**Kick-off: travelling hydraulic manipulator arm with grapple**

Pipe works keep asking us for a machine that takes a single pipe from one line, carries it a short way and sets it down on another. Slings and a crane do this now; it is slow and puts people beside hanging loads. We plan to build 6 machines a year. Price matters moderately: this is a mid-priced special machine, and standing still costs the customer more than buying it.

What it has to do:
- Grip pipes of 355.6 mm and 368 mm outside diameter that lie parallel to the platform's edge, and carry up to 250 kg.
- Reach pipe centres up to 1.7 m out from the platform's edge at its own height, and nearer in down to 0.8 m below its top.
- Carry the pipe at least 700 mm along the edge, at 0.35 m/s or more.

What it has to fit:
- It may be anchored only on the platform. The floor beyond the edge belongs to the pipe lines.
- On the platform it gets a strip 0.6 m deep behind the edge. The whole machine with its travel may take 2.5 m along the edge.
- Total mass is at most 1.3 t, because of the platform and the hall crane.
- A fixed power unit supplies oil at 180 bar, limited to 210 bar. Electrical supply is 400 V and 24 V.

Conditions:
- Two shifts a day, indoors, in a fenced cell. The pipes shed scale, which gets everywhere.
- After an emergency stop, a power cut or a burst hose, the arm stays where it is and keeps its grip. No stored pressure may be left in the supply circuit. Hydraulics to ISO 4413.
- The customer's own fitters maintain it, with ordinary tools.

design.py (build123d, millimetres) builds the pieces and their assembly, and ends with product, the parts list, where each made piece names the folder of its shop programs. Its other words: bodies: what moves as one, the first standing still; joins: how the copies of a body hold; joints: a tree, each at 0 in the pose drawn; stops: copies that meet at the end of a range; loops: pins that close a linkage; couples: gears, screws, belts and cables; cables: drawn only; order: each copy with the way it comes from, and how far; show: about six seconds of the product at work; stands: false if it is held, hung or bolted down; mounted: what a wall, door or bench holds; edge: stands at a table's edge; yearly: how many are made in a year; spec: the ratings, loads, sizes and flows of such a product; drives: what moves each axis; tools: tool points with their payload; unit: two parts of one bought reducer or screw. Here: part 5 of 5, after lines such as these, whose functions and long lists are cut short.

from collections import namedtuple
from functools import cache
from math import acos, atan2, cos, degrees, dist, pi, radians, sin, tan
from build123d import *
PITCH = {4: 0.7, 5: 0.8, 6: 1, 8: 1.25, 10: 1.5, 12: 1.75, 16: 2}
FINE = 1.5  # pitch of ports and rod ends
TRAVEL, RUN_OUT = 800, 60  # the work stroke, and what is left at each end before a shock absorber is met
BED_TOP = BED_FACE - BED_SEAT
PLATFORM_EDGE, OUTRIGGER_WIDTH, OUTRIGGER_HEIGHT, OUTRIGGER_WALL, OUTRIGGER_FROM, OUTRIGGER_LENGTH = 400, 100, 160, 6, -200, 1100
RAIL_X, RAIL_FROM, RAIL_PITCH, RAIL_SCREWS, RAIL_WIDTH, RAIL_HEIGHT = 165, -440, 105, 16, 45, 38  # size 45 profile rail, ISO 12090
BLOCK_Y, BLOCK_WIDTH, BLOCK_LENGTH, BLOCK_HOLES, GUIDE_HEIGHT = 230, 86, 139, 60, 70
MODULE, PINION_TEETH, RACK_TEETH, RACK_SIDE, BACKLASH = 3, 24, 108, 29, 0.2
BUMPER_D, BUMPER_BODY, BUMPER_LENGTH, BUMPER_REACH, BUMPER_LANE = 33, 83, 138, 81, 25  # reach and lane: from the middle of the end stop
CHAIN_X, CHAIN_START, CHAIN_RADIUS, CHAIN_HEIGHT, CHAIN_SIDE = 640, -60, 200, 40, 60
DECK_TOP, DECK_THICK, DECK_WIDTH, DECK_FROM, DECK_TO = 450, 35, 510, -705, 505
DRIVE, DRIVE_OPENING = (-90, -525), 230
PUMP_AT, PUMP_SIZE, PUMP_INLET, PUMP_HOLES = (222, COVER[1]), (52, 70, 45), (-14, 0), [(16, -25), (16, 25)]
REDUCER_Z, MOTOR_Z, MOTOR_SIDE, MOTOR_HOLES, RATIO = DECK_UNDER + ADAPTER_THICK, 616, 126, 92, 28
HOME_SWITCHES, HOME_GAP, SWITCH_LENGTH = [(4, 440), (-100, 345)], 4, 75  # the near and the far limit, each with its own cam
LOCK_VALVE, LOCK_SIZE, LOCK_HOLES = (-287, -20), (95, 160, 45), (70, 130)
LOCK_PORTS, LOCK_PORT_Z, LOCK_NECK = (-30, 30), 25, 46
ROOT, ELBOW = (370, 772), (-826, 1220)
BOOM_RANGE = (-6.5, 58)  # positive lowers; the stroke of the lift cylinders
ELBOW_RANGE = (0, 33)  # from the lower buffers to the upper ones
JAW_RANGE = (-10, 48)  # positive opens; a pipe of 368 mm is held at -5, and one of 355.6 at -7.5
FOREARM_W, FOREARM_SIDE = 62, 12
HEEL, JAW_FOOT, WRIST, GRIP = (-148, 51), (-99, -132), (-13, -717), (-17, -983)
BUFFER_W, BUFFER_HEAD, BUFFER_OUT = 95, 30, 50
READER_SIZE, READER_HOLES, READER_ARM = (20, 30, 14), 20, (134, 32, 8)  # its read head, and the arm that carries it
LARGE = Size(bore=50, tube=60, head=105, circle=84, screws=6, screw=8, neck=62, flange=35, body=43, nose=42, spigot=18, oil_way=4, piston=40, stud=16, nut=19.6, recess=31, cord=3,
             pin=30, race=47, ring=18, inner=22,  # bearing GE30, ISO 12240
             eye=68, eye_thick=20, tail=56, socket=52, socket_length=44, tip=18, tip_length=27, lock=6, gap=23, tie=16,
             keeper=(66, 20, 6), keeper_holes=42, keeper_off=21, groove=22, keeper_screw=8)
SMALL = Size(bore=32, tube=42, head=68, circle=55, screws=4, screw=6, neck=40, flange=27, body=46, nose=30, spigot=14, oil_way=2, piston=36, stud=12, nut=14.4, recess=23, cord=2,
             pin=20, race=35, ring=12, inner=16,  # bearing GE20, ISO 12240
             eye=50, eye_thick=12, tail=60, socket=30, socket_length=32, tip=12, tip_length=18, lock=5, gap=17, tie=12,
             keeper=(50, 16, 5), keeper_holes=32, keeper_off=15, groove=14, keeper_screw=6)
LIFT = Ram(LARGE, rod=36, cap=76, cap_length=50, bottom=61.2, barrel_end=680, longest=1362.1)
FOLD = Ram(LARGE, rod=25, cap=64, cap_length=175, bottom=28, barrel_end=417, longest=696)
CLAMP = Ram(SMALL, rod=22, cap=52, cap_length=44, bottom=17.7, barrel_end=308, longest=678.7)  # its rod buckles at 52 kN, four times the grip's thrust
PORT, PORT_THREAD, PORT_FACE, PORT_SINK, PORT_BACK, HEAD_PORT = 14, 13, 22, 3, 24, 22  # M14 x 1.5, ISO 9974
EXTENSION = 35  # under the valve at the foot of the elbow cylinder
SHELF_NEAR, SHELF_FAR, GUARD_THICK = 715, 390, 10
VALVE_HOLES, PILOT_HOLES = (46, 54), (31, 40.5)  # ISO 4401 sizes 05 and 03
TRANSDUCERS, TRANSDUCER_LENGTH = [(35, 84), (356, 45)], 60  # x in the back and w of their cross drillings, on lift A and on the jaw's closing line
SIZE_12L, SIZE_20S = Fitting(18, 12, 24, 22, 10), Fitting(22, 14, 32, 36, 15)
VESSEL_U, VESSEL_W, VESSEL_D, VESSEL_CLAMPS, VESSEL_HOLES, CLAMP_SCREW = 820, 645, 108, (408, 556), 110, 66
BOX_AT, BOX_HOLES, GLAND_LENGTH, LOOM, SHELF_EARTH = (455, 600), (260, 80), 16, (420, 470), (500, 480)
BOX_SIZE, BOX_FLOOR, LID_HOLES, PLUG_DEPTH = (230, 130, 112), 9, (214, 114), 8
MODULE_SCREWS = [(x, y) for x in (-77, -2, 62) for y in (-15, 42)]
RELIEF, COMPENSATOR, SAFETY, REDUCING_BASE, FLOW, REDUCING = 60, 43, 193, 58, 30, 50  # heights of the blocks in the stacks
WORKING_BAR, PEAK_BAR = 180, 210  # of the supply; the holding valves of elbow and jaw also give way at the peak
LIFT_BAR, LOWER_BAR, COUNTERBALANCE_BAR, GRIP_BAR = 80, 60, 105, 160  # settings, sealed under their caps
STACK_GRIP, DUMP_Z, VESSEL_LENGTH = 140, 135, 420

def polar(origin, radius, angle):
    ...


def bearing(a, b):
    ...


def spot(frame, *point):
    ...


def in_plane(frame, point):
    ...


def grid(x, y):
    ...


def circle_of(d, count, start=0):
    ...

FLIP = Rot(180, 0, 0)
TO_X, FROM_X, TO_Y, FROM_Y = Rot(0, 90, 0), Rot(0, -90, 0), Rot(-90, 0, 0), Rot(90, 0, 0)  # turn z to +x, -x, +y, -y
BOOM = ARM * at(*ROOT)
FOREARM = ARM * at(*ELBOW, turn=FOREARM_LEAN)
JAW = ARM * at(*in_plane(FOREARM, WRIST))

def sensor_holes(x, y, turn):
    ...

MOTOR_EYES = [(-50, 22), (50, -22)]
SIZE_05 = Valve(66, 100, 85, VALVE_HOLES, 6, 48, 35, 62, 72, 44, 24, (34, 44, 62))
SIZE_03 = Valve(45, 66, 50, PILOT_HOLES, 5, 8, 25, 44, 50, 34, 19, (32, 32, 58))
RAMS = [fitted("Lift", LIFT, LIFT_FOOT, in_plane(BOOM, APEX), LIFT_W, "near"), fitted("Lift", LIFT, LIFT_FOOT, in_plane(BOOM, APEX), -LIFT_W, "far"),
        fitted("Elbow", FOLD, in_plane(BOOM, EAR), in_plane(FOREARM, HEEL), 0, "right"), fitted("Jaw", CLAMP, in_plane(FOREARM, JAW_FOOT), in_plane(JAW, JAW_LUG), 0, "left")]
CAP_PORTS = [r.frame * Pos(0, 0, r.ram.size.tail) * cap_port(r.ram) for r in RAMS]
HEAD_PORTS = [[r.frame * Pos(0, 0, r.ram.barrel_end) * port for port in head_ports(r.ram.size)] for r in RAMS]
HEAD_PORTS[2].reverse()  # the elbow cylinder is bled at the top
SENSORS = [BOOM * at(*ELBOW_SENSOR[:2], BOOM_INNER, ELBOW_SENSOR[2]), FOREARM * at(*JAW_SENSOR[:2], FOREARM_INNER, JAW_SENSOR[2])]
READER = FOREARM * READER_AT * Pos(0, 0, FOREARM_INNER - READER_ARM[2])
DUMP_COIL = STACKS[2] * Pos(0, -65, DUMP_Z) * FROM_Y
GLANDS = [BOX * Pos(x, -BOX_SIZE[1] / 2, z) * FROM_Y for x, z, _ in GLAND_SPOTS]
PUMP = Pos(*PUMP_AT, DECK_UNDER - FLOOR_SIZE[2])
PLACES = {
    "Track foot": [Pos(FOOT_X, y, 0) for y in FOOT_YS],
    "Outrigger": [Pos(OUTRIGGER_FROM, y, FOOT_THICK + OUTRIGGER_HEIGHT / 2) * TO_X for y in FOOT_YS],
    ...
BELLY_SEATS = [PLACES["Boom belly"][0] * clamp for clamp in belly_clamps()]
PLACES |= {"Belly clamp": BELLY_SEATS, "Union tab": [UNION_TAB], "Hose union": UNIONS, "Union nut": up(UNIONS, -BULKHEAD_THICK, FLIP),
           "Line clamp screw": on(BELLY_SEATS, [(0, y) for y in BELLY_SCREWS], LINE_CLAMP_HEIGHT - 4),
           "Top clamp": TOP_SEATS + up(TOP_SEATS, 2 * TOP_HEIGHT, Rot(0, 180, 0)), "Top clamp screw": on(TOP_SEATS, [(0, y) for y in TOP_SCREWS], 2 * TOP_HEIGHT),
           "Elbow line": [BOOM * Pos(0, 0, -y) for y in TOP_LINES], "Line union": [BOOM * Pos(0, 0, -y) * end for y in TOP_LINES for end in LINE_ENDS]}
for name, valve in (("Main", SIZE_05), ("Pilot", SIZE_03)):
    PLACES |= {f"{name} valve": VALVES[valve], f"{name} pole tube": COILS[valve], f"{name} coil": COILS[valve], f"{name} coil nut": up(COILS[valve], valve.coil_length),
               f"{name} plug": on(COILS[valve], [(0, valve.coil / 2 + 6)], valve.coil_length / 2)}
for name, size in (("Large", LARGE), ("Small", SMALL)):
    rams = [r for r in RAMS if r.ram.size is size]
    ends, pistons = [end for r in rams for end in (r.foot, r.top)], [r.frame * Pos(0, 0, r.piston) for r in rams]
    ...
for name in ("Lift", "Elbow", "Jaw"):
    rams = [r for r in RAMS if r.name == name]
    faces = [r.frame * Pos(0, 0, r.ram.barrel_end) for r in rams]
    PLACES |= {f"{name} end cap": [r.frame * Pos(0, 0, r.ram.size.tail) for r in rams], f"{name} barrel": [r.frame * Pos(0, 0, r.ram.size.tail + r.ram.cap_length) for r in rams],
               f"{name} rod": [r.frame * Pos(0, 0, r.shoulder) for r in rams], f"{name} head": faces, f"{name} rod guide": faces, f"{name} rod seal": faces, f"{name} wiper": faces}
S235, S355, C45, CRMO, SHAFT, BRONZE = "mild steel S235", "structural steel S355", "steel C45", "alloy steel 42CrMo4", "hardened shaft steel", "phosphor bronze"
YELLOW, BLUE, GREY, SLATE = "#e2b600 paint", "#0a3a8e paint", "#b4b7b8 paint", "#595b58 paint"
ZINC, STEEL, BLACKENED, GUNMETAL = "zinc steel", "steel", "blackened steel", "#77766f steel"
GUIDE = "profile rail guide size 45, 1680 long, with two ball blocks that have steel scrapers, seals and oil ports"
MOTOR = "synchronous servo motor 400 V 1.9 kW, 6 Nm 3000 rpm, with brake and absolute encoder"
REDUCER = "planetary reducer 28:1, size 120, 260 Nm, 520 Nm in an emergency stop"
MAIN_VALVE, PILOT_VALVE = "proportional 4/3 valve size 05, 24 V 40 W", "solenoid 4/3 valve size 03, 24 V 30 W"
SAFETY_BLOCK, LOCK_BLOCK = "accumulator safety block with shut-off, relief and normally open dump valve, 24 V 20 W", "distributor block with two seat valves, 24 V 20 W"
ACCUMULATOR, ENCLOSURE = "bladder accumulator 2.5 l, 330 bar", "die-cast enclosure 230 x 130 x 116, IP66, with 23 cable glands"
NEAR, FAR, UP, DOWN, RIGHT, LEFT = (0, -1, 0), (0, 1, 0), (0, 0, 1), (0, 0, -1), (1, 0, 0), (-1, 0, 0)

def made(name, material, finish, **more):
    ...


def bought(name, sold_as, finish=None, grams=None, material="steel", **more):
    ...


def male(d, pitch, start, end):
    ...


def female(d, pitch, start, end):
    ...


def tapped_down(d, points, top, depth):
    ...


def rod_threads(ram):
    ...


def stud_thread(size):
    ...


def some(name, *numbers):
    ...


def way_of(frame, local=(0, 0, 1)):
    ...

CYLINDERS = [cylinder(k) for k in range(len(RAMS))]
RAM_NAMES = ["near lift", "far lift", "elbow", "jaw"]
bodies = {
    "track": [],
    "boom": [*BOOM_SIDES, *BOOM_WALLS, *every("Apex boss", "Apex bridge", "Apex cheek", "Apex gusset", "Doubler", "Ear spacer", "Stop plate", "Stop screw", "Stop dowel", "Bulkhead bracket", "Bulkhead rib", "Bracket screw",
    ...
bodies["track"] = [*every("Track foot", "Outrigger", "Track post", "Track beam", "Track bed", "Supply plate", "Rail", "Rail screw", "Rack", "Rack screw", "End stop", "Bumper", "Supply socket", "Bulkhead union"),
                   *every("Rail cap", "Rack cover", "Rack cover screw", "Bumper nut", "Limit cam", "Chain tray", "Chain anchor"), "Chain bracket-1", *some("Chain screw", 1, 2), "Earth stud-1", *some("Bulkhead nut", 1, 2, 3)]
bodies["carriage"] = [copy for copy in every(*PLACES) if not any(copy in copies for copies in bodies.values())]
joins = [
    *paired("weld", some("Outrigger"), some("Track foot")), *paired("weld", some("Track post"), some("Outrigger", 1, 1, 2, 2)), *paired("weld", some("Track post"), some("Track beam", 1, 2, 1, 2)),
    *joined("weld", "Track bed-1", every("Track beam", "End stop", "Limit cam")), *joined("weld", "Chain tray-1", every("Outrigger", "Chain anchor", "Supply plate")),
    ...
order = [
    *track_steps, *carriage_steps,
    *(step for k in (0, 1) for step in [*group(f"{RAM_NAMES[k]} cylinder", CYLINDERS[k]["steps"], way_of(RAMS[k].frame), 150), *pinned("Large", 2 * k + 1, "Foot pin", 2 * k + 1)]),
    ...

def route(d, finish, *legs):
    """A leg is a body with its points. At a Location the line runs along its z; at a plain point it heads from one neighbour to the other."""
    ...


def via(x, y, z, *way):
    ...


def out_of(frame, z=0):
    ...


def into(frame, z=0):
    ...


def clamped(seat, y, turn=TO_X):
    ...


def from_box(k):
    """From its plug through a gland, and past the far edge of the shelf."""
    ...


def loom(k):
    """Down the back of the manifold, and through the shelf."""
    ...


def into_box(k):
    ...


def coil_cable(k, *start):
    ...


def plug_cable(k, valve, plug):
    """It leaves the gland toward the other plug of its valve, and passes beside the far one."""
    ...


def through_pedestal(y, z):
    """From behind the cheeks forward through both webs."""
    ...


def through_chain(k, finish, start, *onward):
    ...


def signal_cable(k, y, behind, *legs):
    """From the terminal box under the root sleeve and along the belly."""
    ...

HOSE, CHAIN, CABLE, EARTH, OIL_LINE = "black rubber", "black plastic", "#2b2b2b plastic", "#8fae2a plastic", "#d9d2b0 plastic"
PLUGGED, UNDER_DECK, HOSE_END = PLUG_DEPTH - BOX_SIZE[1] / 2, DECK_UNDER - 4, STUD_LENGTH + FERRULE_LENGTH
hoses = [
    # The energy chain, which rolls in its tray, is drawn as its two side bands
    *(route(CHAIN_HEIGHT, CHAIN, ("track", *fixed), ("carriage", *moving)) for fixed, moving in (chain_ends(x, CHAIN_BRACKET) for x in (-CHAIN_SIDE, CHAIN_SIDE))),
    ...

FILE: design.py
# Supply, from the cabinet through the panel socket on the track and the energy chain to the terminal box:
#   400 V 12 A peak from the servo drive (16 A fuses, 4 x 1.5 mm2), with brake pair and encoder pair, on to the motor's plug. Its safe torque off is the stop.
#   24 V for the valves (10 A fuse, 2.5 mm2), cut by the stop relay, which also stops the pump. The directional and seat valves then shut, the holding valves
#   on the cylinders carry the load and keep the grip, and the dump valve falls open and empties accumulator and pressure gallery to tank.
#   24 V for the field bus, encoders, sensors and oil pump (4 A fuse).
#   The two limit switches, each on a core of its own to the servo drive's limit input for its direction: the drive stops, brakes, and then only backs off.
#   Earth, on to the motor, and to a stud each on track and carriage.
# The valve controller in the terminal box has four 2 A proportional drivers for the boom and elbow coils (glands 1 to 4), 1.5 A outputs for the flushing
# and jaw coils (5 to 8), the dump valve (9), the two seat valves (10, 11) and the oil pump (12), and inputs for the root encoder (13), elbow encoder (14),
# elbow sensor (15), jaw encoder (16), and the transducers of lift (17) and grip (18).
# It lifts and travels with a pipe only while the jaw stands between -4 and -8.5 degrees and its closing line, which is kept on, holds 140 bar or more.
# It works the load out from the lift's pressure and the two angles, and at 125 % of the rated load only lets the arm set down.
# Glands 19 to 23 take motor, supply, earth and the limit switches to the power terminals.
# Each cable, with all its cores and plugs, is drawn as one line
ROOT_ENCODER, ELBOW_ENCODER = (place * Pos(0, 0, 14) for place in PLACES["Encoder"])
cables = [
    *(plug_cable(k, valve, plug) for k, (valve, plug) in enumerate([(SIZE_05, plug) for plug in PLACES["Main plug"]] + [(SIZE_03, plug) for plug in PLACES["Pilot plug"]])),
    coil_cable(8, DUMP_COIL * Pos(35, 16, 24) * TO_Y, DUMP_COIL * Pos(38, 38, 0) * FLIP, DUMP_COIL * Pos(38, 38, -160) * FLIP),
    *(route(5, CABLE, ("carriage", *from_box(9 + k), *through_pedestal(y, 545), via(-180, y, 590, -1, 0, 0.2), into(coil, 50))) for k, (y, coil) in enumerate(zip((-25, -15), PLACES["Lock coil"]))),
    route(5, CABLE, ("carriage", out_of(GLANDS[11], PLUGGED), out_of(GLANDS[11], GLAND_LENGTH + 4), via(560, -473, 559, -0.4, 0, -1), PUMP * Pos(PUMP_SIZE[0] / 2, 0, -30) * FROM_X)),
    route(5, CABLE, ("carriage", *from_box(12), via(450, -100, 528, 0, 1, 0), via(450, 170, 528, 0, 1, 0), via(ROOT[0], 231, 640, *UP), ROOT_ENCODER * Pos(0, 23, 0) * FROM_Y)),
    signal_cable(13, 50, via(519, -80, 560, -0.15, 1, 0), ("boom", via(-520, 50, 1240, -1, 0, -0.6), via(-575, 82, 1175, -0.5, 1, -0.2), via(-660, 129, 1220, *LEFT), ELBOW_ENCODER * Pos(23, 0) * FROM_X)),
    signal_cable(14, -58, via(500, -180, 560, -0.3, 1, 0), ("boom", via(-560, -60, 1225, -1, 0, -0.6), SENSORS[0] * Pos(21, 0, -11) * FROM_X)),
    signal_cable(15, -34, via(510, -150, 560, -0.3, 1, 0), ("boom", out_of(clamped(BELLY_SEATS[2], -34), 330), via(-700, -34, 1180, -0.6, 0, -1)), ("forearm", via(-820, -39, 1010, *LEFT), via(-935, -39, 1079, -1, 0, 0.1), via(-1005, -39, 1084, -1, 0, -0.3), via(-1030, -39, 1045, -0.15, 0, -1),
                 via(-1075, -34, 690, 0, 0, -1), READER * Pos(READER_SIZE[0] / 2, 0, -READER_SIZE[2] / 2) * FROM_X)),
    *(route(4, CABLE, ("carriage", out_of(transducer, TRANSDUCER_LENGTH), bend, loom(9 + k)[1], *into_box(16 + k)))
      for k, (transducer, bend) in enumerate(zip(PLACES["Transducer"], (via(467, -455, 705, 0.95, 0, 1), via(600, -467, 851, -0.8, -0.45, -1))))),
    route(12, CABLE, ("carriage", out_of(GLANDS[18], PLUGGED), out_of(GLANDS[18], GLAND_LENGTH + 4), via(656, -436, 631, -1, -0.05, -1), via(490, -400, 545, -1, 0.55, -0.7), via(410, -330, 500, -0.7, 0.3, -0.7), via(290, -322, DECK_TOP + 7, *LEFT),
                      via(-105, -322, DECK_TOP + 7, *LEFT), via(-167, -384, DECK_TOP + 7, *NEAR), via(-160, -446, 520, 0.1, 0, 1), via(-80, -420, 720, 0.4, -0.2, 1),
                      via(36, -558, MOTOR_Z + 207, 0, -1, 0), via(DRIVE[0] + 68, DRIVE[1] - MOTOR_SIDE / 2 - 28, MOTOR_Z + 207, *LEFT))),
    route(4, EARTH, ("carriage", out_of(GLANDS[20], PLUGGED), out_of(GLANDS[20], GLAND_LENGTH + 2), PLACES["Earth stud"][1] * Pos(0, 5, 20) * FROM_Y)),
    route(4, EARTH, ("track", PLACES["Supply socket"][0] * Pos(14, 10, 20) * TO_Y, PLACES["Earth stud"][0] * Pos(22, 30, 20) * FROM_X, PLACES["Earth stud"][0] * Pos(0, 5, 20) * FROM_Y)),
    through_chain(0, CABLE, out_of(PLACES["Supply socket"][0], 50), into(GLANDS[19], 200), into(GLANDS[19], PLUGGED)),
    *(route(5, CABLE, ("carriage", *from_box(21 + k), via(440, -100, z, *FAR), via(440, 240, z, *FAR), via(200, switch.position.Y, z, *LEFT), into(switch)))
      for k, (switch, z) in enumerate(zip(PLACES["Home switch"], (520, 512)))),
]


# The controller moves the cylinders, and boom, elbow and jaw follow through their loops: each stroke's range is that of its joint.
RAM_ON = [("carriage", "boom"), ("carriage", "boom"), ("boom", "forearm"), ("forearm", "jaw")]
AXES = {"boom": (0, BOOM, 1, BOOM_RANGE), "elbow": (2, FOREARM, -1, ELBOW_RANGE), "jaw": (3, JAW, 1, JAW_RANGE)}  # cylinder, pivot, sense, degrees
PINION_TURN = degrees(2 / (MODULE * PINION_TEETH))  # degrees a millimetre


def stroke(axis, angle):
    """How far a cylinder has run out when its joint stands at an angle."""
    k, frame, sense, _ = AXES[axis]
    foot, top, pivot = (in_plane(place, (0, 0)) for place in (RAMS[k].frame, RAMS[k].top, frame))
    return round(dist(foot, polar(pivot, dist(pivot, top), bearing(pivot, top) + sense * angle)) - RAMS[k].length, 2) + 0.0


def stroke_joint(k):
    name, fit = RAM_NAMES[k], RAMS[k]
    limits = [{"range": sorted(stroke(axis, angle) for angle in angles)} for axis, (ram, _, _, angles) in AXES.items() if ram == k]
    return {"name": f"{name} stroke", "type": "slide", "on": f"{name} barrel", "moves": f"{name} rod", "at": spot(fit.frame, 0, 0, fit.ram.barrel_end), "axis": way_of(fit.frame), **dict(*limits)}


def ram_drive(axis, cylinders, speed, rated_bar, peak_bar):
    k = AXES[axis][0]
    area = cylinders * pi / 4 * RAMS[k].ram.size.bore ** 2
    return {"joint": f"{RAM_NAMES[k]} stroke", "by": CYLINDERS[k]["drive"], "rated": area * rated_bar // 1000 * 100, "peak": area * peak_bar // 1000 * 100, "speed": speed, "brake": True}


def oil_ways(k):
    """From each port of a cylinder to its side of the piston."""
    fit, size = RAMS[k], RAMS[k].ram.size
    rooms = (0, 0, fit.piston - 40), ((size.bore + fit.ram.rod) / 4, 0, fit.piston + size.piston + 1.5)
    return [{"of": "oil", "bar": PEAK_BAR, "in": spot(port, 0, 0, -12), "out": spot(fit.frame, *room)} for port, room in zip((CAP_PORTS[k], HEAD_PORTS[k][0]), rooms)]


def move(seconds, **axes):
    return {"move": {axis if axis == "travel" else f"{RAM_NAMES[AXES[axis][0]]} stroke": to if axis == "travel" else stroke(axis, to) for axis, to in axes.items()}, "seconds": seconds}


product = {
    "name": "Hydraulic manipulator arm with grapple",
    "yearly": 6,
    "pieces": {
        **made("Track foot", S235, GREY),
        **made("Outrigger", S355, GREY),
        **made("Track post", S235, GREY),
        **made("Track beam", S235, GREY),
        **made("Track bed", S355, GREY),
        **made("Chain tray", S235, GREY),
        **made("Chain anchor", S235, GREY),
        **made("Chain driver", S355, YELLOW),
        **bought("Chain bracket", "split end bracket with strain relief, of an energy chain 80 x 30 inside, R200, 1250 long, with crossbars that open", "black plastic", 170, "PA6", threads=[female(6, 1, (x, y, 0), (x, y, 14)) for x, y in circle_of(2 * CHAIN_SIDE, 2)]),
        **bought("Chain screw", "ISO4762 M6x25"),
        **made("Supply plate", S235, GREY),
        **bought("Rail", GUIDE, STEEL, 17500),
        **bought("Rail screw", "ISO4762 M12x35"),
        **bought("Rail cap", "brass closure cap 20 mm for a size 45 rail", "brass", 10, "brass"),
        **bought("Rack", "hardened rack, module 3, 29 x 29 x 1018", BLACKENED, 5800),
        **bought("Rack screw", "ISO4762 M8x35"),
        **made("Rack cover", S235, GREY),
        **bought("Rack cover screw", "ISO4762 M5x12"),
        **made("End stop", S355, GREY),
        **bought("Bumper", "hydraulic safety shock absorber M33x1.5, stroke 25, 400 J", BLACKENED, 500, threads=[male(BUMPER_D, FINE, BUMPER_BODY - BUMPER_LENGTH, -BUMPER_LENGTH)]),
        **bought("Bumper nut", "lock nut M33x1.5", BLACKENED, 22, threads=[female(BUMPER_D, FINE, (0, 0, 0), (0, 0, 7))]),
        **made("Limit cam", S235, GREY),
        **bought("Bulkhead union", "bulkhead union 20S with hose end, ISO 8434-1", ZINC, 600, threads=[male(30, 2, 0, -38)]),
        **bought("Spare coupling", "self-sealing bulkhead coupling M30 with hose end", ZINC, 570, threads=[male(30, 2, 0, -22)]),
        **bought("Earth stud", "earth stud M6 with toothed washer and ring lug", "brass", 16, "brass", threads=[male(6, 1, 0, -6)]),
        **bought("Supply socket", "hybrid panel socket M30, 630 V 30 A with signal contacts", ZINC, 180, threads=[male(30, 2, 0, -24)]),
        **bought("Bulkhead nut", "bulkhead lock nut M30x2", ZINC, 70, threads=[female(30, 2, (0, 0, 0), (0, 0, 12))]),
        **bought("Guide block", GUIDE, STEEL, 2700, threads=tapped_down(10, grid(BLOCK_HOLES, BLOCK_HOLES), GUIDE_HEIGHT, 20)),
        **bought("Block screw", "ISO4762 M10x40"),
        **made("Deck", S355, YELLOW),
        **made("Striker", S355, YELLOW),
        **made("End plate", S355, YELLOW),
        **bought("End plate screw", "ISO4762 M8x35"),
        **made("Drive seat", S355, YELLOW),
        **made("Adapter", S355, ZINC),
        **made("Pinion hood", S235, ZINC),
        **bought("Hood grommet", "rubber grommet for a 4 mm line and a 7 mm hole", "black rubber", 0.4, "rubber NBR"),
        **bought("Dust plug", "threaded dust plug M10", "#1565c0 plastic", 4, "PE", threads=[male(10, PITCH[10], 0, -8)]),
        **bought("Adapter screw", "ISO4762 M10x25"),
        **bought("Reducer", REDUCER, SLATE, 8500, threads=tapped_down(8, grid(MOTOR_HOLES, MOTOR_HOLES), MOTOR_Z - REDUCER_Z, 18)),
        **bought("Reducer output", REDUCER, STEEL, 3100),
        **bought("Reducer input", REDUCER, STEEL, 1400),
        **bought("Reducer screw", "ISO4762 M8x20"),
        **bought("Reducer tag", "adhesive aluminium tag 35 x 22", "aluminium", 1, "aluminium"),
        **bought("Motor", MOTOR, SLATE, 8200, threads=tapped_down(6, MOTOR_EYES, 230, 14)),
        **bought("Motor rotor", MOTOR, STEEL, 3600),
        **bought("Motor key", "parallel key 8 x 7 x 32, DIN 6885", STEEL, 14),
        **bought("Motor screw", "ISO4762 M8x25"),
        **bought("Motor eye", "eye bolt M6, DIN 580", SLATE, 30, threads=[male(6, 1, 0, -12)]),
        **made("Pinion", CRMO, BLACKENED),
        **bought("Key", "parallel key 10 x 8 x 40, DIN 6885", STEEL, 25),
        **bought("Pinion screw", "ISO4026 M8x8"),
        **made("Cover", S355, YELLOW),
        **bought("Cover bolt", "ISO4017 M12x25", BLACKENED),
        **bought("Filler cap", "vented filler cap M16x1.5", YELLOW, 60, threads=[male(16, FINE, 0, -7)]),
        **made("Tank floor", S355, YELLOW),
        **bought("Oil pump", "solenoid piston oil pump 24 V 20 W, with strainer and five metered outlets of 0.03 ml for 4 mm line", "aluminium", 550, "aluminium"),
        **bought("Pump screw", "ISO4762 M5x20"),
        **bought("Home switch", "inductive proximity sensor M18x1, range 8 mm, 24 V PNP, normally closed", ZINC, 75, threads=[male(18, 1, 0, -SWITCH_LENGTH)]),
        **bought("Switch nut", "lock nut M18x1", ZINC, 6, threads=[female(18, 1, (0, 0, 0), (0, 0, 4))]),
        **made("Shelf", S355, YELLOW),
        **made("Shelf gusset", S355, YELLOW),
        **made("Guard", S355, YELLOW),
        **made("Pedestal base", S355, YELLOW),
        **bought("Base screw", "ISO4762 M12x30"),
        **bought("Base dowel", "spring pin 10 x 40, ISO 8752", BLACKENED, 13, "spring steel"),
        **made("Cheek", S355, YELLOW),
        **made("Far cheek", S355, YELLOW),
        **made("Cheek rib", S355, YELLOW),
        **made("Foot lug", S355, YELLOW),
        **made("Foot spacer", S355, YELLOW),
        **made("Cross web", S355, YELLOW),
        **made("Root housing", S355, BLACKENED),
        **bought("Housing screw", "ISO4762 M12x25"),
        **made("Pivot bush", BRONZE, "bronze"),
        **bought("Pivot seal", "pin wiper seal 60 mm, lip outward to pass grease", "black rubber", 3, "rubber NBR"),
        **bought("Pivot shim", "hardened thrust washer 60 x 90 with shims, DIN 988", STEEL, 55),
        **made("Root cap", S355, BLACKENED, folder="elbow_cap"),
        **made("Elbow cap", S355, YELLOW),
        **made("Encoder cap", S355, YELLOW),
        **bought("Magnet seal", "ORING 16x2"),
        **bought("Cap screw", "ISO4762 M8x20"),
        **bought("Grease nipple", "grease nipple M8x1, DIN 71412", ZINC, 5, threads=[male(8, 1, 0, -6)]),
        **bought("Long nipple", "long grease nipple M8x1, DIN 71412", ZINC, 16, threads=[male(8, 1, 0, -6)]),
        **bought("Encoder", "magnetic absolute angle encoder, 14 bit, 24 V", "black plastic", 110, "aluminium"),
        **bought("Encoder screw", "ISO4762 M4x25"),
        **bought("Encoder magnet", "position magnet in a stainless screw M8", STEEL, 20, "stainless steel", threads=[male(8, 1.25, 0, -12)]),
        **made("Root sleeve", S355, YELLOW),
        **made("Root pin", CRMO, STEEL),
        **made("Elbow sleeve", S355, YELLOW),
        **made("Elbow pin", CRMO, STEEL),
        **bought("Pin lock screw", "dog point set screw M12x25, ISO 4028", BLACKENED, 17, threads=[male(12, 1.75, 0, -19)]),
        **made("Boom near side", S355, YELLOW),
        **made("Boom far side", S355, YELLOW),
        **bought("Boom tag", "adhesive aluminium tag 46 x 14", "aluminium", 1.4, "aluminium"),
        **made("Boom top", S355, YELLOW),
        **made("Boom back", S355, YELLOW),
        **made("Boom belly", S355, YELLOW),
        **made("Boom nose", S355, YELLOW),
        **made("Stiffener", S355, YELLOW),
        **made("Diaphragm", S355, YELLOW),
        **made("Rest pad", S355, YELLOW),
        **made("Apex tube", S355, YELLOW),
        **made("Apex boss", S355, YELLOW),
        **made("Apex bridge", S355, YELLOW),
        **made("Apex cheek", S355, YELLOW),
        **made("Apex gusset", S355, YELLOW),
        **made("Doubler", S355, YELLOW),
        **made("Ear spacer", S355, YELLOW),
        **made("Ear tie", S355, YELLOW),
        **made("Stop plate", C45, GUNMETAL),
        **bought("Stop screw", "ISO4762 M8x20"),
        **bought("Stop dowel", "spring pin 8 x 28, ISO 8752", BLACKENED, 6, "spring steel"),
        **made("Bulkhead bracket", S235, YELLOW),
        **made("Bulkhead rib", S235, YELLOW),
        **bought("Bracket screw", "ISO4762 M8x16"),
        **bought("Belly clamp", "split clamp for five lines, DIN 3015", "dark green plastic", 55, "PP"),
        **bought("Top clamp", "half of a twin tube clamp 12 mm, DIN 3015", "dark green plastic", 26, "PP"),
        **bought("Top clamp screw", "ISO4762 M6x40"),
        **made("Elbow line", S235, GUNMETAL),
        **bought("Line union", "straight union 12L with hose end DN6, ISO 8434-1", ZINC, 130),
        **bought("Line clamp screw", "ISO4762 M6x25"),
        **made("Union tab", S355, YELLOW),
        **bought("Hose union", "bulkhead union 12L with hose end, ISO 8434-1", "#8c7b45 steel", 130, threads=[male(18, FINE, 0, -30)]),
        **bought("Union nut", "bulkhead lock nut M18x1.5", ZINC, 12, threads=[female(18, FINE, (0, 0, 0), (0, 0, 6))]),
        **bought("Sensor", "ultrasonic proximity sensor, 24 V PNP", "black plastic", 70, "aluminium", threads=[female(6, 1, (x, y, 0), (x, y, 14)) for x, y in sensor_holes(0, 0, 0)]),
        **bought("Sensor screw", "ISO4762 M6x20"),
        **made("Reader arm", S235, ZINC),
        **bought("Jaw reader", "read head of an absolute magnetic ring encoder, 24 V, IP67", "black plastic", 25, "aluminium"),
        **bought("Reader screw", "ISO4762 M4x20"),
        **made("Forearm side", S355, YELLOW),
        **made("Forearm front", S355, YELLOW),
        **made("Forearm back", S355, YELLOW),
        **made("Heel spacer", S355, YELLOW),
        **made("Jaw foot spacer", S355, YELLOW),
        **made("Jaw foot tie", S355, YELLOW),
        **made("Liner", S355, YELLOW),
        **made("Pad", CRMO, GUNMETAL),
        **bought("Pad screw", "ISO10642 M6x20"),
        **made("Jaw boss", S355, YELLOW),
        **made("Buffer holder", S355, YELLOW, threads=[female(20, FINE, (0, 0, BUFFER_W - FOREARM_W), (-42, 0, BUFFER_W - FOREARM_W))]),
        **made("Buffer", C45, YELLOW, threads=[male(20, FINE, -BUFFER_HEAD - 4, -85)]),
        **bought("Buffer nut", "ISO4035 M20x1.5"),
        **made("Jaw pin", CRMO, STEEL),
        **made("Retainer", S355, ZINC),
        **bought("Retainer screw", "ISO4762 M6x16"),
        **made("Jaw plate", S355, YELLOW),
        **made("Jaw hub", S355, YELLOW),
        **made("Jaw flag", S355, YELLOW),
        **bought("Jaw scale", "magnetic ring 65 x 90 x 12 of an absolute encoder, 14 bit", "black rubber", 250),
        **made("Jaw bush", BRONZE, "bronze"),
        **bought("Jaw seal", "pin wiper seal 40 mm, lip outward to pass grease", "black rubber", 2, "rubber NBR"),
        **bought("Jaw shim", "hardened thrust washer 40 x 68 with shims, DIN 988", STEEL, 37),
        **made("Near lug", S355, YELLOW),
        **made("Far lug", S355, YELLOW),
        **made("Pad bar", S355, YELLOW),
        **made("Jaw strap", S355, YELLOW),
        **made("Foot pin", CRMO, STEEL),
        **made("Ear pin", CRMO, STEEL),
        **made("Heel pin", CRMO, STEEL),
        **made("Jaw foot pin", CRMO, STEEL),
        **made("Lug pin", CRMO, STEEL),
        **bought("Lift valve", f"dual counterbalance valve 60 l/min, banjo mounted, set to {COUNTERBALANCE_BAR} bar", ZINC, 1500),
        **bought("Lift banjo bolt", "banjo bolt M14x1.5 x 54", ZINC, 70, threads=[male(PORT, FINE, -40, -54)]),
        **bought("Holding valve", f"load-holding valve 350 bar 25 l/min with pilot ports and vented relief, banjo mounted, set to {PEAK_BAR} bar", ZINC, 480),
        **bought("Banjo bolt", "banjo bolt M14x1.5 x 44", ZINC, 60, threads=[male(PORT, FINE, -30, -44)]),
        **bought("Port extension", "port extension M14x1.5 x 35, ISO 9974", ZINC, 85, threads=[male(PORT, FINE, 0, -11), female(PORT, FINE, (0, 0, EXTENSION), (0, 0, EXTENSION - PORT_THREAD - 1))]),
        **bought("Port elbow", "banjo elbow M14x1.5 for 10 mm line", ZINC, 70, threads=[male(PORT, FINE, 0, -11)]),
        **bought("Bleed plug", "bleed plug M14x1.5", BLUE, 45, threads=[male(PORT, FINE, 0, -11)]),
        **bought("Line clip", "weld-on line clip 10 mm", BLUE, 150),
        **made("Manifold", S355, BLUE),
        **bought("Manifold screw", "ISO4762 M12x35"),
        **bought("Gallery plug", "sealing plug M18x1.5, DIN 906", BLUE, 14, threads=[male(18, FINE, 0, -9)]),
        **bought("Drilling plug", "sealing plug M14x1.5, DIN 906", BLACKENED, 9, threads=[male(14, FINE, 0, -9)]),
        **bought("Cross plug", "sealing plug M8x1, DIN 906", BLUE, 3, threads=[male(8, 1, 0, -9)]),
        **bought("Face plug", "screw plug M10x1, DIN 908", BLUE, 12, threads=[male(10, 1, 0, -9)]),
        **bought("Test coupling", "test coupling M16x2 with cap, M10x1", GUNMETAL, 55, threads=[male(10, 1, 0, -9)]),
        **bought("Transducer", "pressure transducer 0 to 250 bar, 4 to 20 mA, M14x1.5, with M12 plug", STEEL, 80, "stainless steel", threads=[male(14, FINE, 0, -12)]),
        **bought("Port tag", "adhesive aluminium tag 24 x 8", "aluminium", 0.4, "aluminium"),
        **bought("Valve tag", "adhesive aluminium tag 16 x 34", "aluminium", 1.2, "aluminium"),
        **bought("Safety tag", "adhesive aluminium tag 24 x 42", "aluminium", 2.2, "aluminium"),
        **bought("Rating plate", "adhesive aluminium plate 70 x 28", "aluminium", 4, "aluminium"),
        **bought("Manifold eye", "eye bolt M8, DIN 580", BLUE, 60, threads=[male(8, 1.25, 0, -16)]),
        **bought("Hose stud", "stud coupling 12L, M18x1.5, with hose nut, ISO 8434-1", ZINC, 90, threads=stud_thread(SIZE_12L)),
        **bought("Large hose stud", "stud coupling 20S, M22x1.5, with hose end DN16, ISO 8434-1", ZINC, 400, threads=stud_thread(SIZE_20S)),
        **bought("Inlet check valve", "check valve 20S, 400 bar, with stud M22x1.5 and hose end DN16, ISO 8434-1", ZINC, 550, threads=stud_thread(SIZE_20S)),
        **bought("Tube stud", "stud coupling 20S, M22x1.5, ISO 8434-1", ZINC, 220, threads=stud_thread(SIZE_20S)),
        **bought("Long tube stud", "long stud coupling 20S, M22x1.5, ISO 8434-1", ZINC, 470, threads=stud_thread(SIZE_20S)),
        **bought("Hose elbow", "90 degree hose end DN16 with standpipe 20S", ZINC, 300),
        **bought("Relief plate", f"twin relief sandwich valve size 05, A and B to tank, set to {LIFT_BAR} bar lifting and {LOWER_BAR} lowering", BLUE, 3500),
        **bought("Elbow relief plate", f"relief sandwich valve size 05, {PEAK_BAR} bar", BLUE, 3300),
        **bought("Compensator plate", "pressure compensator sandwich size 05", ZINC, 2400),
        **bought("Safety block", SAFETY_BLOCK, BLUE, 10500, threads=[*tapped_down(5, grid(*PILOT_HOLES), SAFETY, 14), {**female(14, 1, (0, -107, DUMP_Z), (0, -119, DUMP_Z)), "male": True}]),
        **bought("Reducing base", "adapter plate size 05 to 03", BLUE, 2150, threads=tapped_down(5, grid(*PILOT_HOLES), REDUCING_BASE, 14)),
        **bought("Flow plate", "twin pressure-compensated flow regulator, sandwich size 03, set to 3.1 l/min closing and 1.65 opening", BLUE, 900),
        **bought("Reducing plate", f"pressure reducing and relieving sandwich valve size 03, set to {GRIP_BAR} bar", BLUE, 1600),
        **bought("Adjuster cap", "protective cap for an adjuster", "#f2551c plastic", 20, "PE"),
        **bought("Stack screw", "ISO4762 M6x150"),
        **bought("Reducing base screw", "ISO4762 M6x60"),
        **bought("Short pilot screw", "ISO4762 M5x50"),
        **bought("Long pilot screw", "valve fixing screw M5 x 130, class 10.9, for sandwich plates", BLACKENED, 21, threads=[male(5, PITCH[5], -108, -130)]),
        **bought("Dump coil", SAFETY_BLOCK, "black plastic", 380),
        **bought("Dump knob", SAFETY_BLOCK, "#1565c0 plastic", 8, "PA6", threads=[female(14, 1, (0, 0, 0), (0, 0, 11))]),
        **bought("Lock valve", LOCK_BLOCK, "aluminium", 1900, "aluminium", threads=[female(SIZE_20S.thread, FINE, (LOCK_SIZE[0] / 2, y, LOCK_PORT_Z), (LOCK_SIZE[0] / 2 - 16, y, LOCK_PORT_Z)) for y in LOCK_PORTS]),
        **bought("Lock coil", LOCK_BLOCK, "black plastic", 300),
        **bought("Lock valve screw", "ISO4762 M8x50"),
        **bought("Accumulator", ACCUMULATOR, "#7d1c17 paint", 9800, threads=[male(22, FINE, VESSEL_LENGTH, VESSEL_LENGTH + 18)]),
        **bought("Gas cap", ACCUMULATOR, "black plastic", 40, "PE", threads=[female(22, FINE, (0, 0, 0), (0, 0, 20))]),
        **bought("Vessel clamp", "accumulator band clamp 108 mm", ZINC, 450, threads=[female(6, 1, (VESSEL_W - SHELF_NEAR, y, 0), (VESSEL_W - SHELF_NEAR + 14, y, 0)) for y in (-VESSEL_HOLES / 2, VESSEL_HOLES / 2)] + [female(8, 1.25, (CLAMP_SCREW, -2, 0), (CLAMP_SCREW, -14, 0))]),

        **bought("Band screw", "ISO4762 M8x30"),
        **bought("Clamp screw", "ISO10642 M6x20", YELLOW),
        **bought("Terminal box", ENCLOSURE, "light grey paint", 1800, "aluminium", threads=tapped_down(4, grid(*LID_HOLES), BOX_SIZE[2], 7) + tapped_down(4, MODULE_SCREWS, BOX_FLOOR, 7)),
        **bought("Valve controller", "field bus valve controller 24 V, 12 outputs 2 A, inputs for 3 encoders, 2 transducers and a switch", "#2d6a3e plastic", 320, "PA6"),
        **bought("Power terminals", "plug-in terminal block 630 V 20 A, 22 poles with earth", "grey plastic", 110, "PA6"),
        **bought("Module screw", "ISO4762 M4x10"),
        **bought("Box lid", "lid with gasket for the enclosure 230 x 130", "light grey paint", 315, "aluminium"),
        **bought("Lid screw", "ISO4762 M4x10"),
        **bought("Box screw", "ISO4762 M6x16"),
        **made("Rear tube", S235, GUNMETAL),
        **made("Front tube", S235, GUNMETAL),
        **made("Riser tube", S235, GUNMETAL),
        **bought("Tee", "tee 20S, ISO 8434-1", ZINC, 420),
        **bought("Swivel elbow", "adjustable elbow 20S, ISO 8434-1", ZINC, 260),
        **bought("Straight union", "straight union 20S, ISO 8434-1", ZINC, 300),
        **bought("Tube clip", "tube saddle 20 mm, DIN 3015", "dark green plastic", 45, "PP"),
        **bought("Tube clip screw", "ISO4762 M6x50"),
        **bought("Main valve", MAIN_VALVE, BLUE, 3000),
        **bought("Main pole tube", MAIN_VALVE, "brass", 180),
        **bought("Main coil", MAIN_VALVE, ZINC, 950),
        **bought("Main coil nut", MAIN_VALVE, "black plastic", 25, "PA6"),
        **bought("Main plug", MAIN_VALVE, "black plastic", 70, "PA6"),
        **bought("Pilot valve", PILOT_VALVE, BLUE, 900),
        **bought("Pilot pole tube", PILOT_VALVE, "brass", 90),
        **bought("Pilot coil", PILOT_VALVE, ZINC, 330),
        **bought("Pilot coil nut", PILOT_VALVE, "black plastic", 12, "PA6"),
        **bought("Pilot plug", PILOT_VALVE, "black plastic", 50, "PA6"),
        **made("Large eye", S355, BLUE),
        **bought("Large outer ring", "spherical plain bearing GE30, PTFE-lined", STEEL, 80),
        **bought("Large inner ring", "spherical plain bearing GE30, PTFE-lined", STEEL, 80),
        **made("Large flange", S355, BLUE),
        **bought("Large head ring", "ORING 45x3"),
        **bought("Large head backup", "angle-cut back-up ring 45.2 x 50 x 1.4, ISO 3601-4", "white plastic", 1.1, "PTFE", flexible=True),
        **bought("Large head screw", "ISO4762 M8x55", BLUE),
        **made("Large piston", C45, STEEL),
        **bought("Large piston seal", "double-acting piston seal 50 x 42.5 x 3.2, ISO 7425-1", "#1c8a9c rubber", 7, "rubber PU"),
        **bought("Large stud ring", "ORING 16x2"),
        **bought("Large stud backup", "angle-cut back-up ring 16 x 19.2 x 1.4, ISO 3601-4", "white plastic", 0.3, "PTFE", flexible=True),
        **bought("Large piston nut", "ISO7040 M16"),
        **bought("Large guide ring", "split guide ring 50 mm", "#2a4f8f plastic", 4, "PTFE", flexible=True),
        **made("Large socket", S355, BLUE, threads=[female(LARGE.tip, FINE, (0, 0, 0), (0, 0, LARGE.tip_length + 3))]),
        **bought("Large lock screw", "brass-tipped set screw M6x16", BLACKENED, 3, threads=[male(6, PITCH[6], 0, -16)]),
        **made("Large keeper", S355, ZINC),
        **bought("Large keeper bolt", "ISO4017 M8x16", BLACKENED),
        **made("Small eye", S355, BLUE),
        **bought("Small outer ring", "spherical plain bearing GE20, PTFE-lined", STEEL, 30),
        **bought("Small inner ring", "spherical plain bearing GE20, PTFE-lined", STEEL, 35),
        **made("Small flange", S355, BLUE),
        **bought("Small head ring", "ORING 29x2"),
        **bought("Small head backup", "angle-cut back-up ring 28.8 x 32 x 1.4, ISO 3601-4", "white plastic", 0.5, "PTFE", flexible=True),
        **bought("Small head screw", "ISO4762 M6x55", BLUE),
        **made("Small piston", C45, STEEL),
        **bought("Small piston seal", "double-acting piston seal 32 x 24.5 x 3.2, ISO 7425-1", "#1c8a9c rubber", 4, "rubber PU"),
        **bought("Small stud ring", "ORING 12x2"),
        **bought("Small stud backup", "angle-cut back-up ring 12 x 15.2 x 1.4, ISO 3601-4", "white plastic", 0.2, "PTFE", flexible=True),
        **bought("Small piston nut", "ISO7040 M12"),
        **bought("Small guide ring", "split guide ring 32 mm", "#2a4f8f plastic", 2, "PTFE", flexible=True),
        **made("Small socket", S355, BLUE, threads=[female(SMALL.tip, FINE, (0, 0, 0), (0, 0, SMALL.tip_length + 3))]),
        **bought("Small lock screw", "brass-tipped set screw M5x8", BLACKENED, 1, threads=[male(5, PITCH[5], 0, -8)]),
        **made("Small keeper", S355, ZINC),
        **bought("Small keeper bolt", "ISO4017 M6x16", BLACKENED),
        **made("Lift end cap", S355, BLUE),
        **made("Lift barrel", S355, BLUE),
        **made("Lift rod", SHAFT, "chrome", threads=rod_threads(LIFT)),
        **made("Lift head", S355, BLUE),
        **bought("Lift rod guide", "split guide ring 36 mm", "#2a4f8f plastic", 3, "PTFE", flexible=True),
        **bought("Lift rod seal", "rod seal 36 x 44 x 5, ISO 5597", "#1c8a9c rubber", 3, "rubber PU"),
        **bought("Lift wiper", "rod wiper 36 x 44 x 5, ISO 6195 type A", "black rubber", 2, "rubber NBR"),
        **made("Elbow end cap", S355, BLUE),
        **made("Elbow barrel", S355, BLUE),
        **made("Elbow rod", SHAFT, "chrome", threads=rod_threads(FOLD)),
        **made("Elbow head", S355, BLUE),
        **bought("Elbow rod guide", "split guide ring 25 mm", "#2a4f8f plastic", 3, "PTFE", flexible=True),
        **bought("Elbow rod seal", "rod seal 25 x 33 x 5, ISO 5597", "#1c8a9c rubber", 2, "rubber PU"),
        **bought("Elbow wiper", "rod wiper 25 x 33 x 5, ISO 6195 type A", "black rubber", 2, "rubber NBR"),
        **made("Jaw end cap", S355, BLUE),
        **made("Jaw barrel", S355, BLUE),
        **made("Jaw rod", SHAFT, "chrome", threads=rod_threads(CLAMP)),
        **made("Jaw head", S355, BLUE),
        **bought("Jaw rod guide", "split guide ring 22 mm", "#2a4f8f plastic", 3, "PTFE", flexible=True),
        **bought("Jaw rod seal", "rod seal 22 x 30 x 5, ISO 5597", "#1c8a9c rubber", 2, "rubber PU"),
        **bought("Jaw wiper", "rod wiper 22 x 30 x 5, ISO 6195 type A", "black rubber", 2, "rubber NBR"),
    },
    "bodies": bodies,
    "joins": joins,
    "joints": [
        {"name": "travel", "type": "slide", "on": "track", "moves": "carriage", "at": [RAIL_X, 0, BED_TOP + 20], "axis": FAR, "range": [-RUN_OUT, TRAVEL + RUN_OUT]},
        {"name": "boom", "type": "hinge", "on": "carriage", "moves": "boom", "at": spot(BOOM, 0, 0), "axis": NEAR},
        {"name": "elbow", "type": "hinge", "on": "boom", "moves": "forearm", "at": spot(FOREARM, 0, 0), "axis": FAR},
        {"name": "jaw", "type": "hinge", "on": "forearm", "moves": "jaw", "at": spot(JAW, 0, 0), "axis": NEAR},
        {"name": "pinion", "type": "hinge", "on": "carriage", "moves": "pinion", "at": [*DRIVE, REDUCER_Z], "axis": UP},
        {"name": "rotor", "type": "hinge", "on": "carriage", "moves": "rotor", "at": [*DRIVE, MOTOR_Z], "axis": UP},
        # both ends of each cylinder, here and in the loops, are spherical bearings that work as hinges
        *({"name": f"{name} foot", "type": "hinge", "on": links[0], "moves": f"{name} barrel", "at": spot(fit.frame, 0, 0), "axis": NEAR} for name, fit, links in zip(RAM_NAMES, RAMS, RAM_ON)),
        *(stroke_joint(k) for k in range(len(RAMS))),
    ],
    "loops": [{"between": [f"{name} rod", links[1]], "at": spot(fit.top, 0, 0), "axis": NEAR} for name, fit, links in zip(RAM_NAMES, RAMS, RAM_ON)],
    "stops": [
        {"joint": "travel", "at": -RUN_OUT, "between": ["Striker-2", "Bumper-2"]}, {"joint": "travel", "at": TRAVEL + RUN_OUT, "between": ["Striker-1", "Bumper-1"]},
        {"joint": "near lift stroke", "at": stroke("boom", BOOM_RANGE[0]), "between": ["Large piston-1", "Lift head-1"]},
        {"joint": "near lift stroke", "at": stroke("boom", BOOM_RANGE[1]), "between": ["Large piston-1", "Lift end cap-1"]},
        {"joint": "elbow stroke", "at": stroke("elbow", ELBOW_RANGE[0]), "between": ["Buffer-3", "Stop plate-3"]},
        {"joint": "elbow stroke", "at": stroke("elbow", ELBOW_RANGE[1]), "between": ["Buffer-1", "Stop plate-1"]},
        {"joint": "jaw stroke", "at": stroke("jaw", JAW_RANGE[0]), "between": ["Small piston-1", "Jaw head-1"]},
        {"joint": "jaw stroke", "at": stroke("jaw", JAW_RANGE[1]), "between": ["Small piston-1", "Jaw end cap-1"]},
    ],
    "couples": [
        {"follows": "pinion", "drive": "travel", "ratio": -PINION_TURN, "between": ["Pinion-1", "Rack-1"]},
        {"follows": "rotor", "drive": "pinion", "ratio": RATIO, "between": ["Reducer input-1", "Reducer output-1"], "unit": True},
    ],
    # As drawn: 10.6 kNm and 13 degrees a second at the boom; 4.5 kNm and 25 at the elbow; 1.55 kNm and 30 at the jaw.
    # Weight and payload ask 22 kN of the lift cylinders, 15 kN either way of the elbow's, and 6 kN of the jaw's.
    # The flow plate holds the jaw's cylinder to 65 mm/s both ways; boom and elbow are ramped down by their proportional valves.
    # A cylinder is rated for pushing; pulling, the elbow's gives 26.5 kN. Its brake is its holding valve
    "drives": [
        {"joint": "travel", "by": ["Motor-1", "Motor rotor-1"], "rated": 4300, "peak": 7000, "speed": 400, "brake": True},
        ram_drive("boom", 2, 80, LIFT_BAR, LIFT_BAR), ram_drive("elbow", 1, 55, WORKING_BAR, PEAK_BAR), ram_drive("jaw", 1, 65, GRIP_BAR, GRIP_BAR),
    ],
    "tools": [{"on": "Liner-1", "at": spot(FOREARM, *GRIP), "payload_kg": 250}],
    "cables": hoses + cables,
    "order": order,
    # The boom sets the top pad on the pipe before the jaw closes: the lower pads hold a pipe, but don't lift one into its seat.
    "show": [
        move(0.8, jaw=45), move(0.5, boom=3), move(0.8, jaw=-5), move(1.2, boom=-6, elbow=32), move(1.4, travel=780), move(1.4, boom=40), move(0.7, jaw=45),
        move(1.6, boom=0, elbow=0, jaw=0, travel=0),
    ],
    "stands": False, "mounted": some("Track foot"),
    # The feet are anchored on a platform in a fenced cell, above the floor that the work is brought to; no pose of the arm reaches platform or track
    "edge": [-1, 0, -PLATFORM_EDGE],
    "spec": {
        "grams": 1100000,  # an estimate: 830 kg, and 270 kg of track with its outriggers and chain tray
        "volts": 400,
        "loads": [{"on": "Liner-1", "newtons": 2450, "way": DOWN}, *({"in": f"{name} barrel-1", "bar": PEAK_BAR} for name in ("Lift", "Elbow", "Jaw"))],
        "flows": [flow for k in range(len(RAMS)) for flow in oil_ways(k)],
    },
}
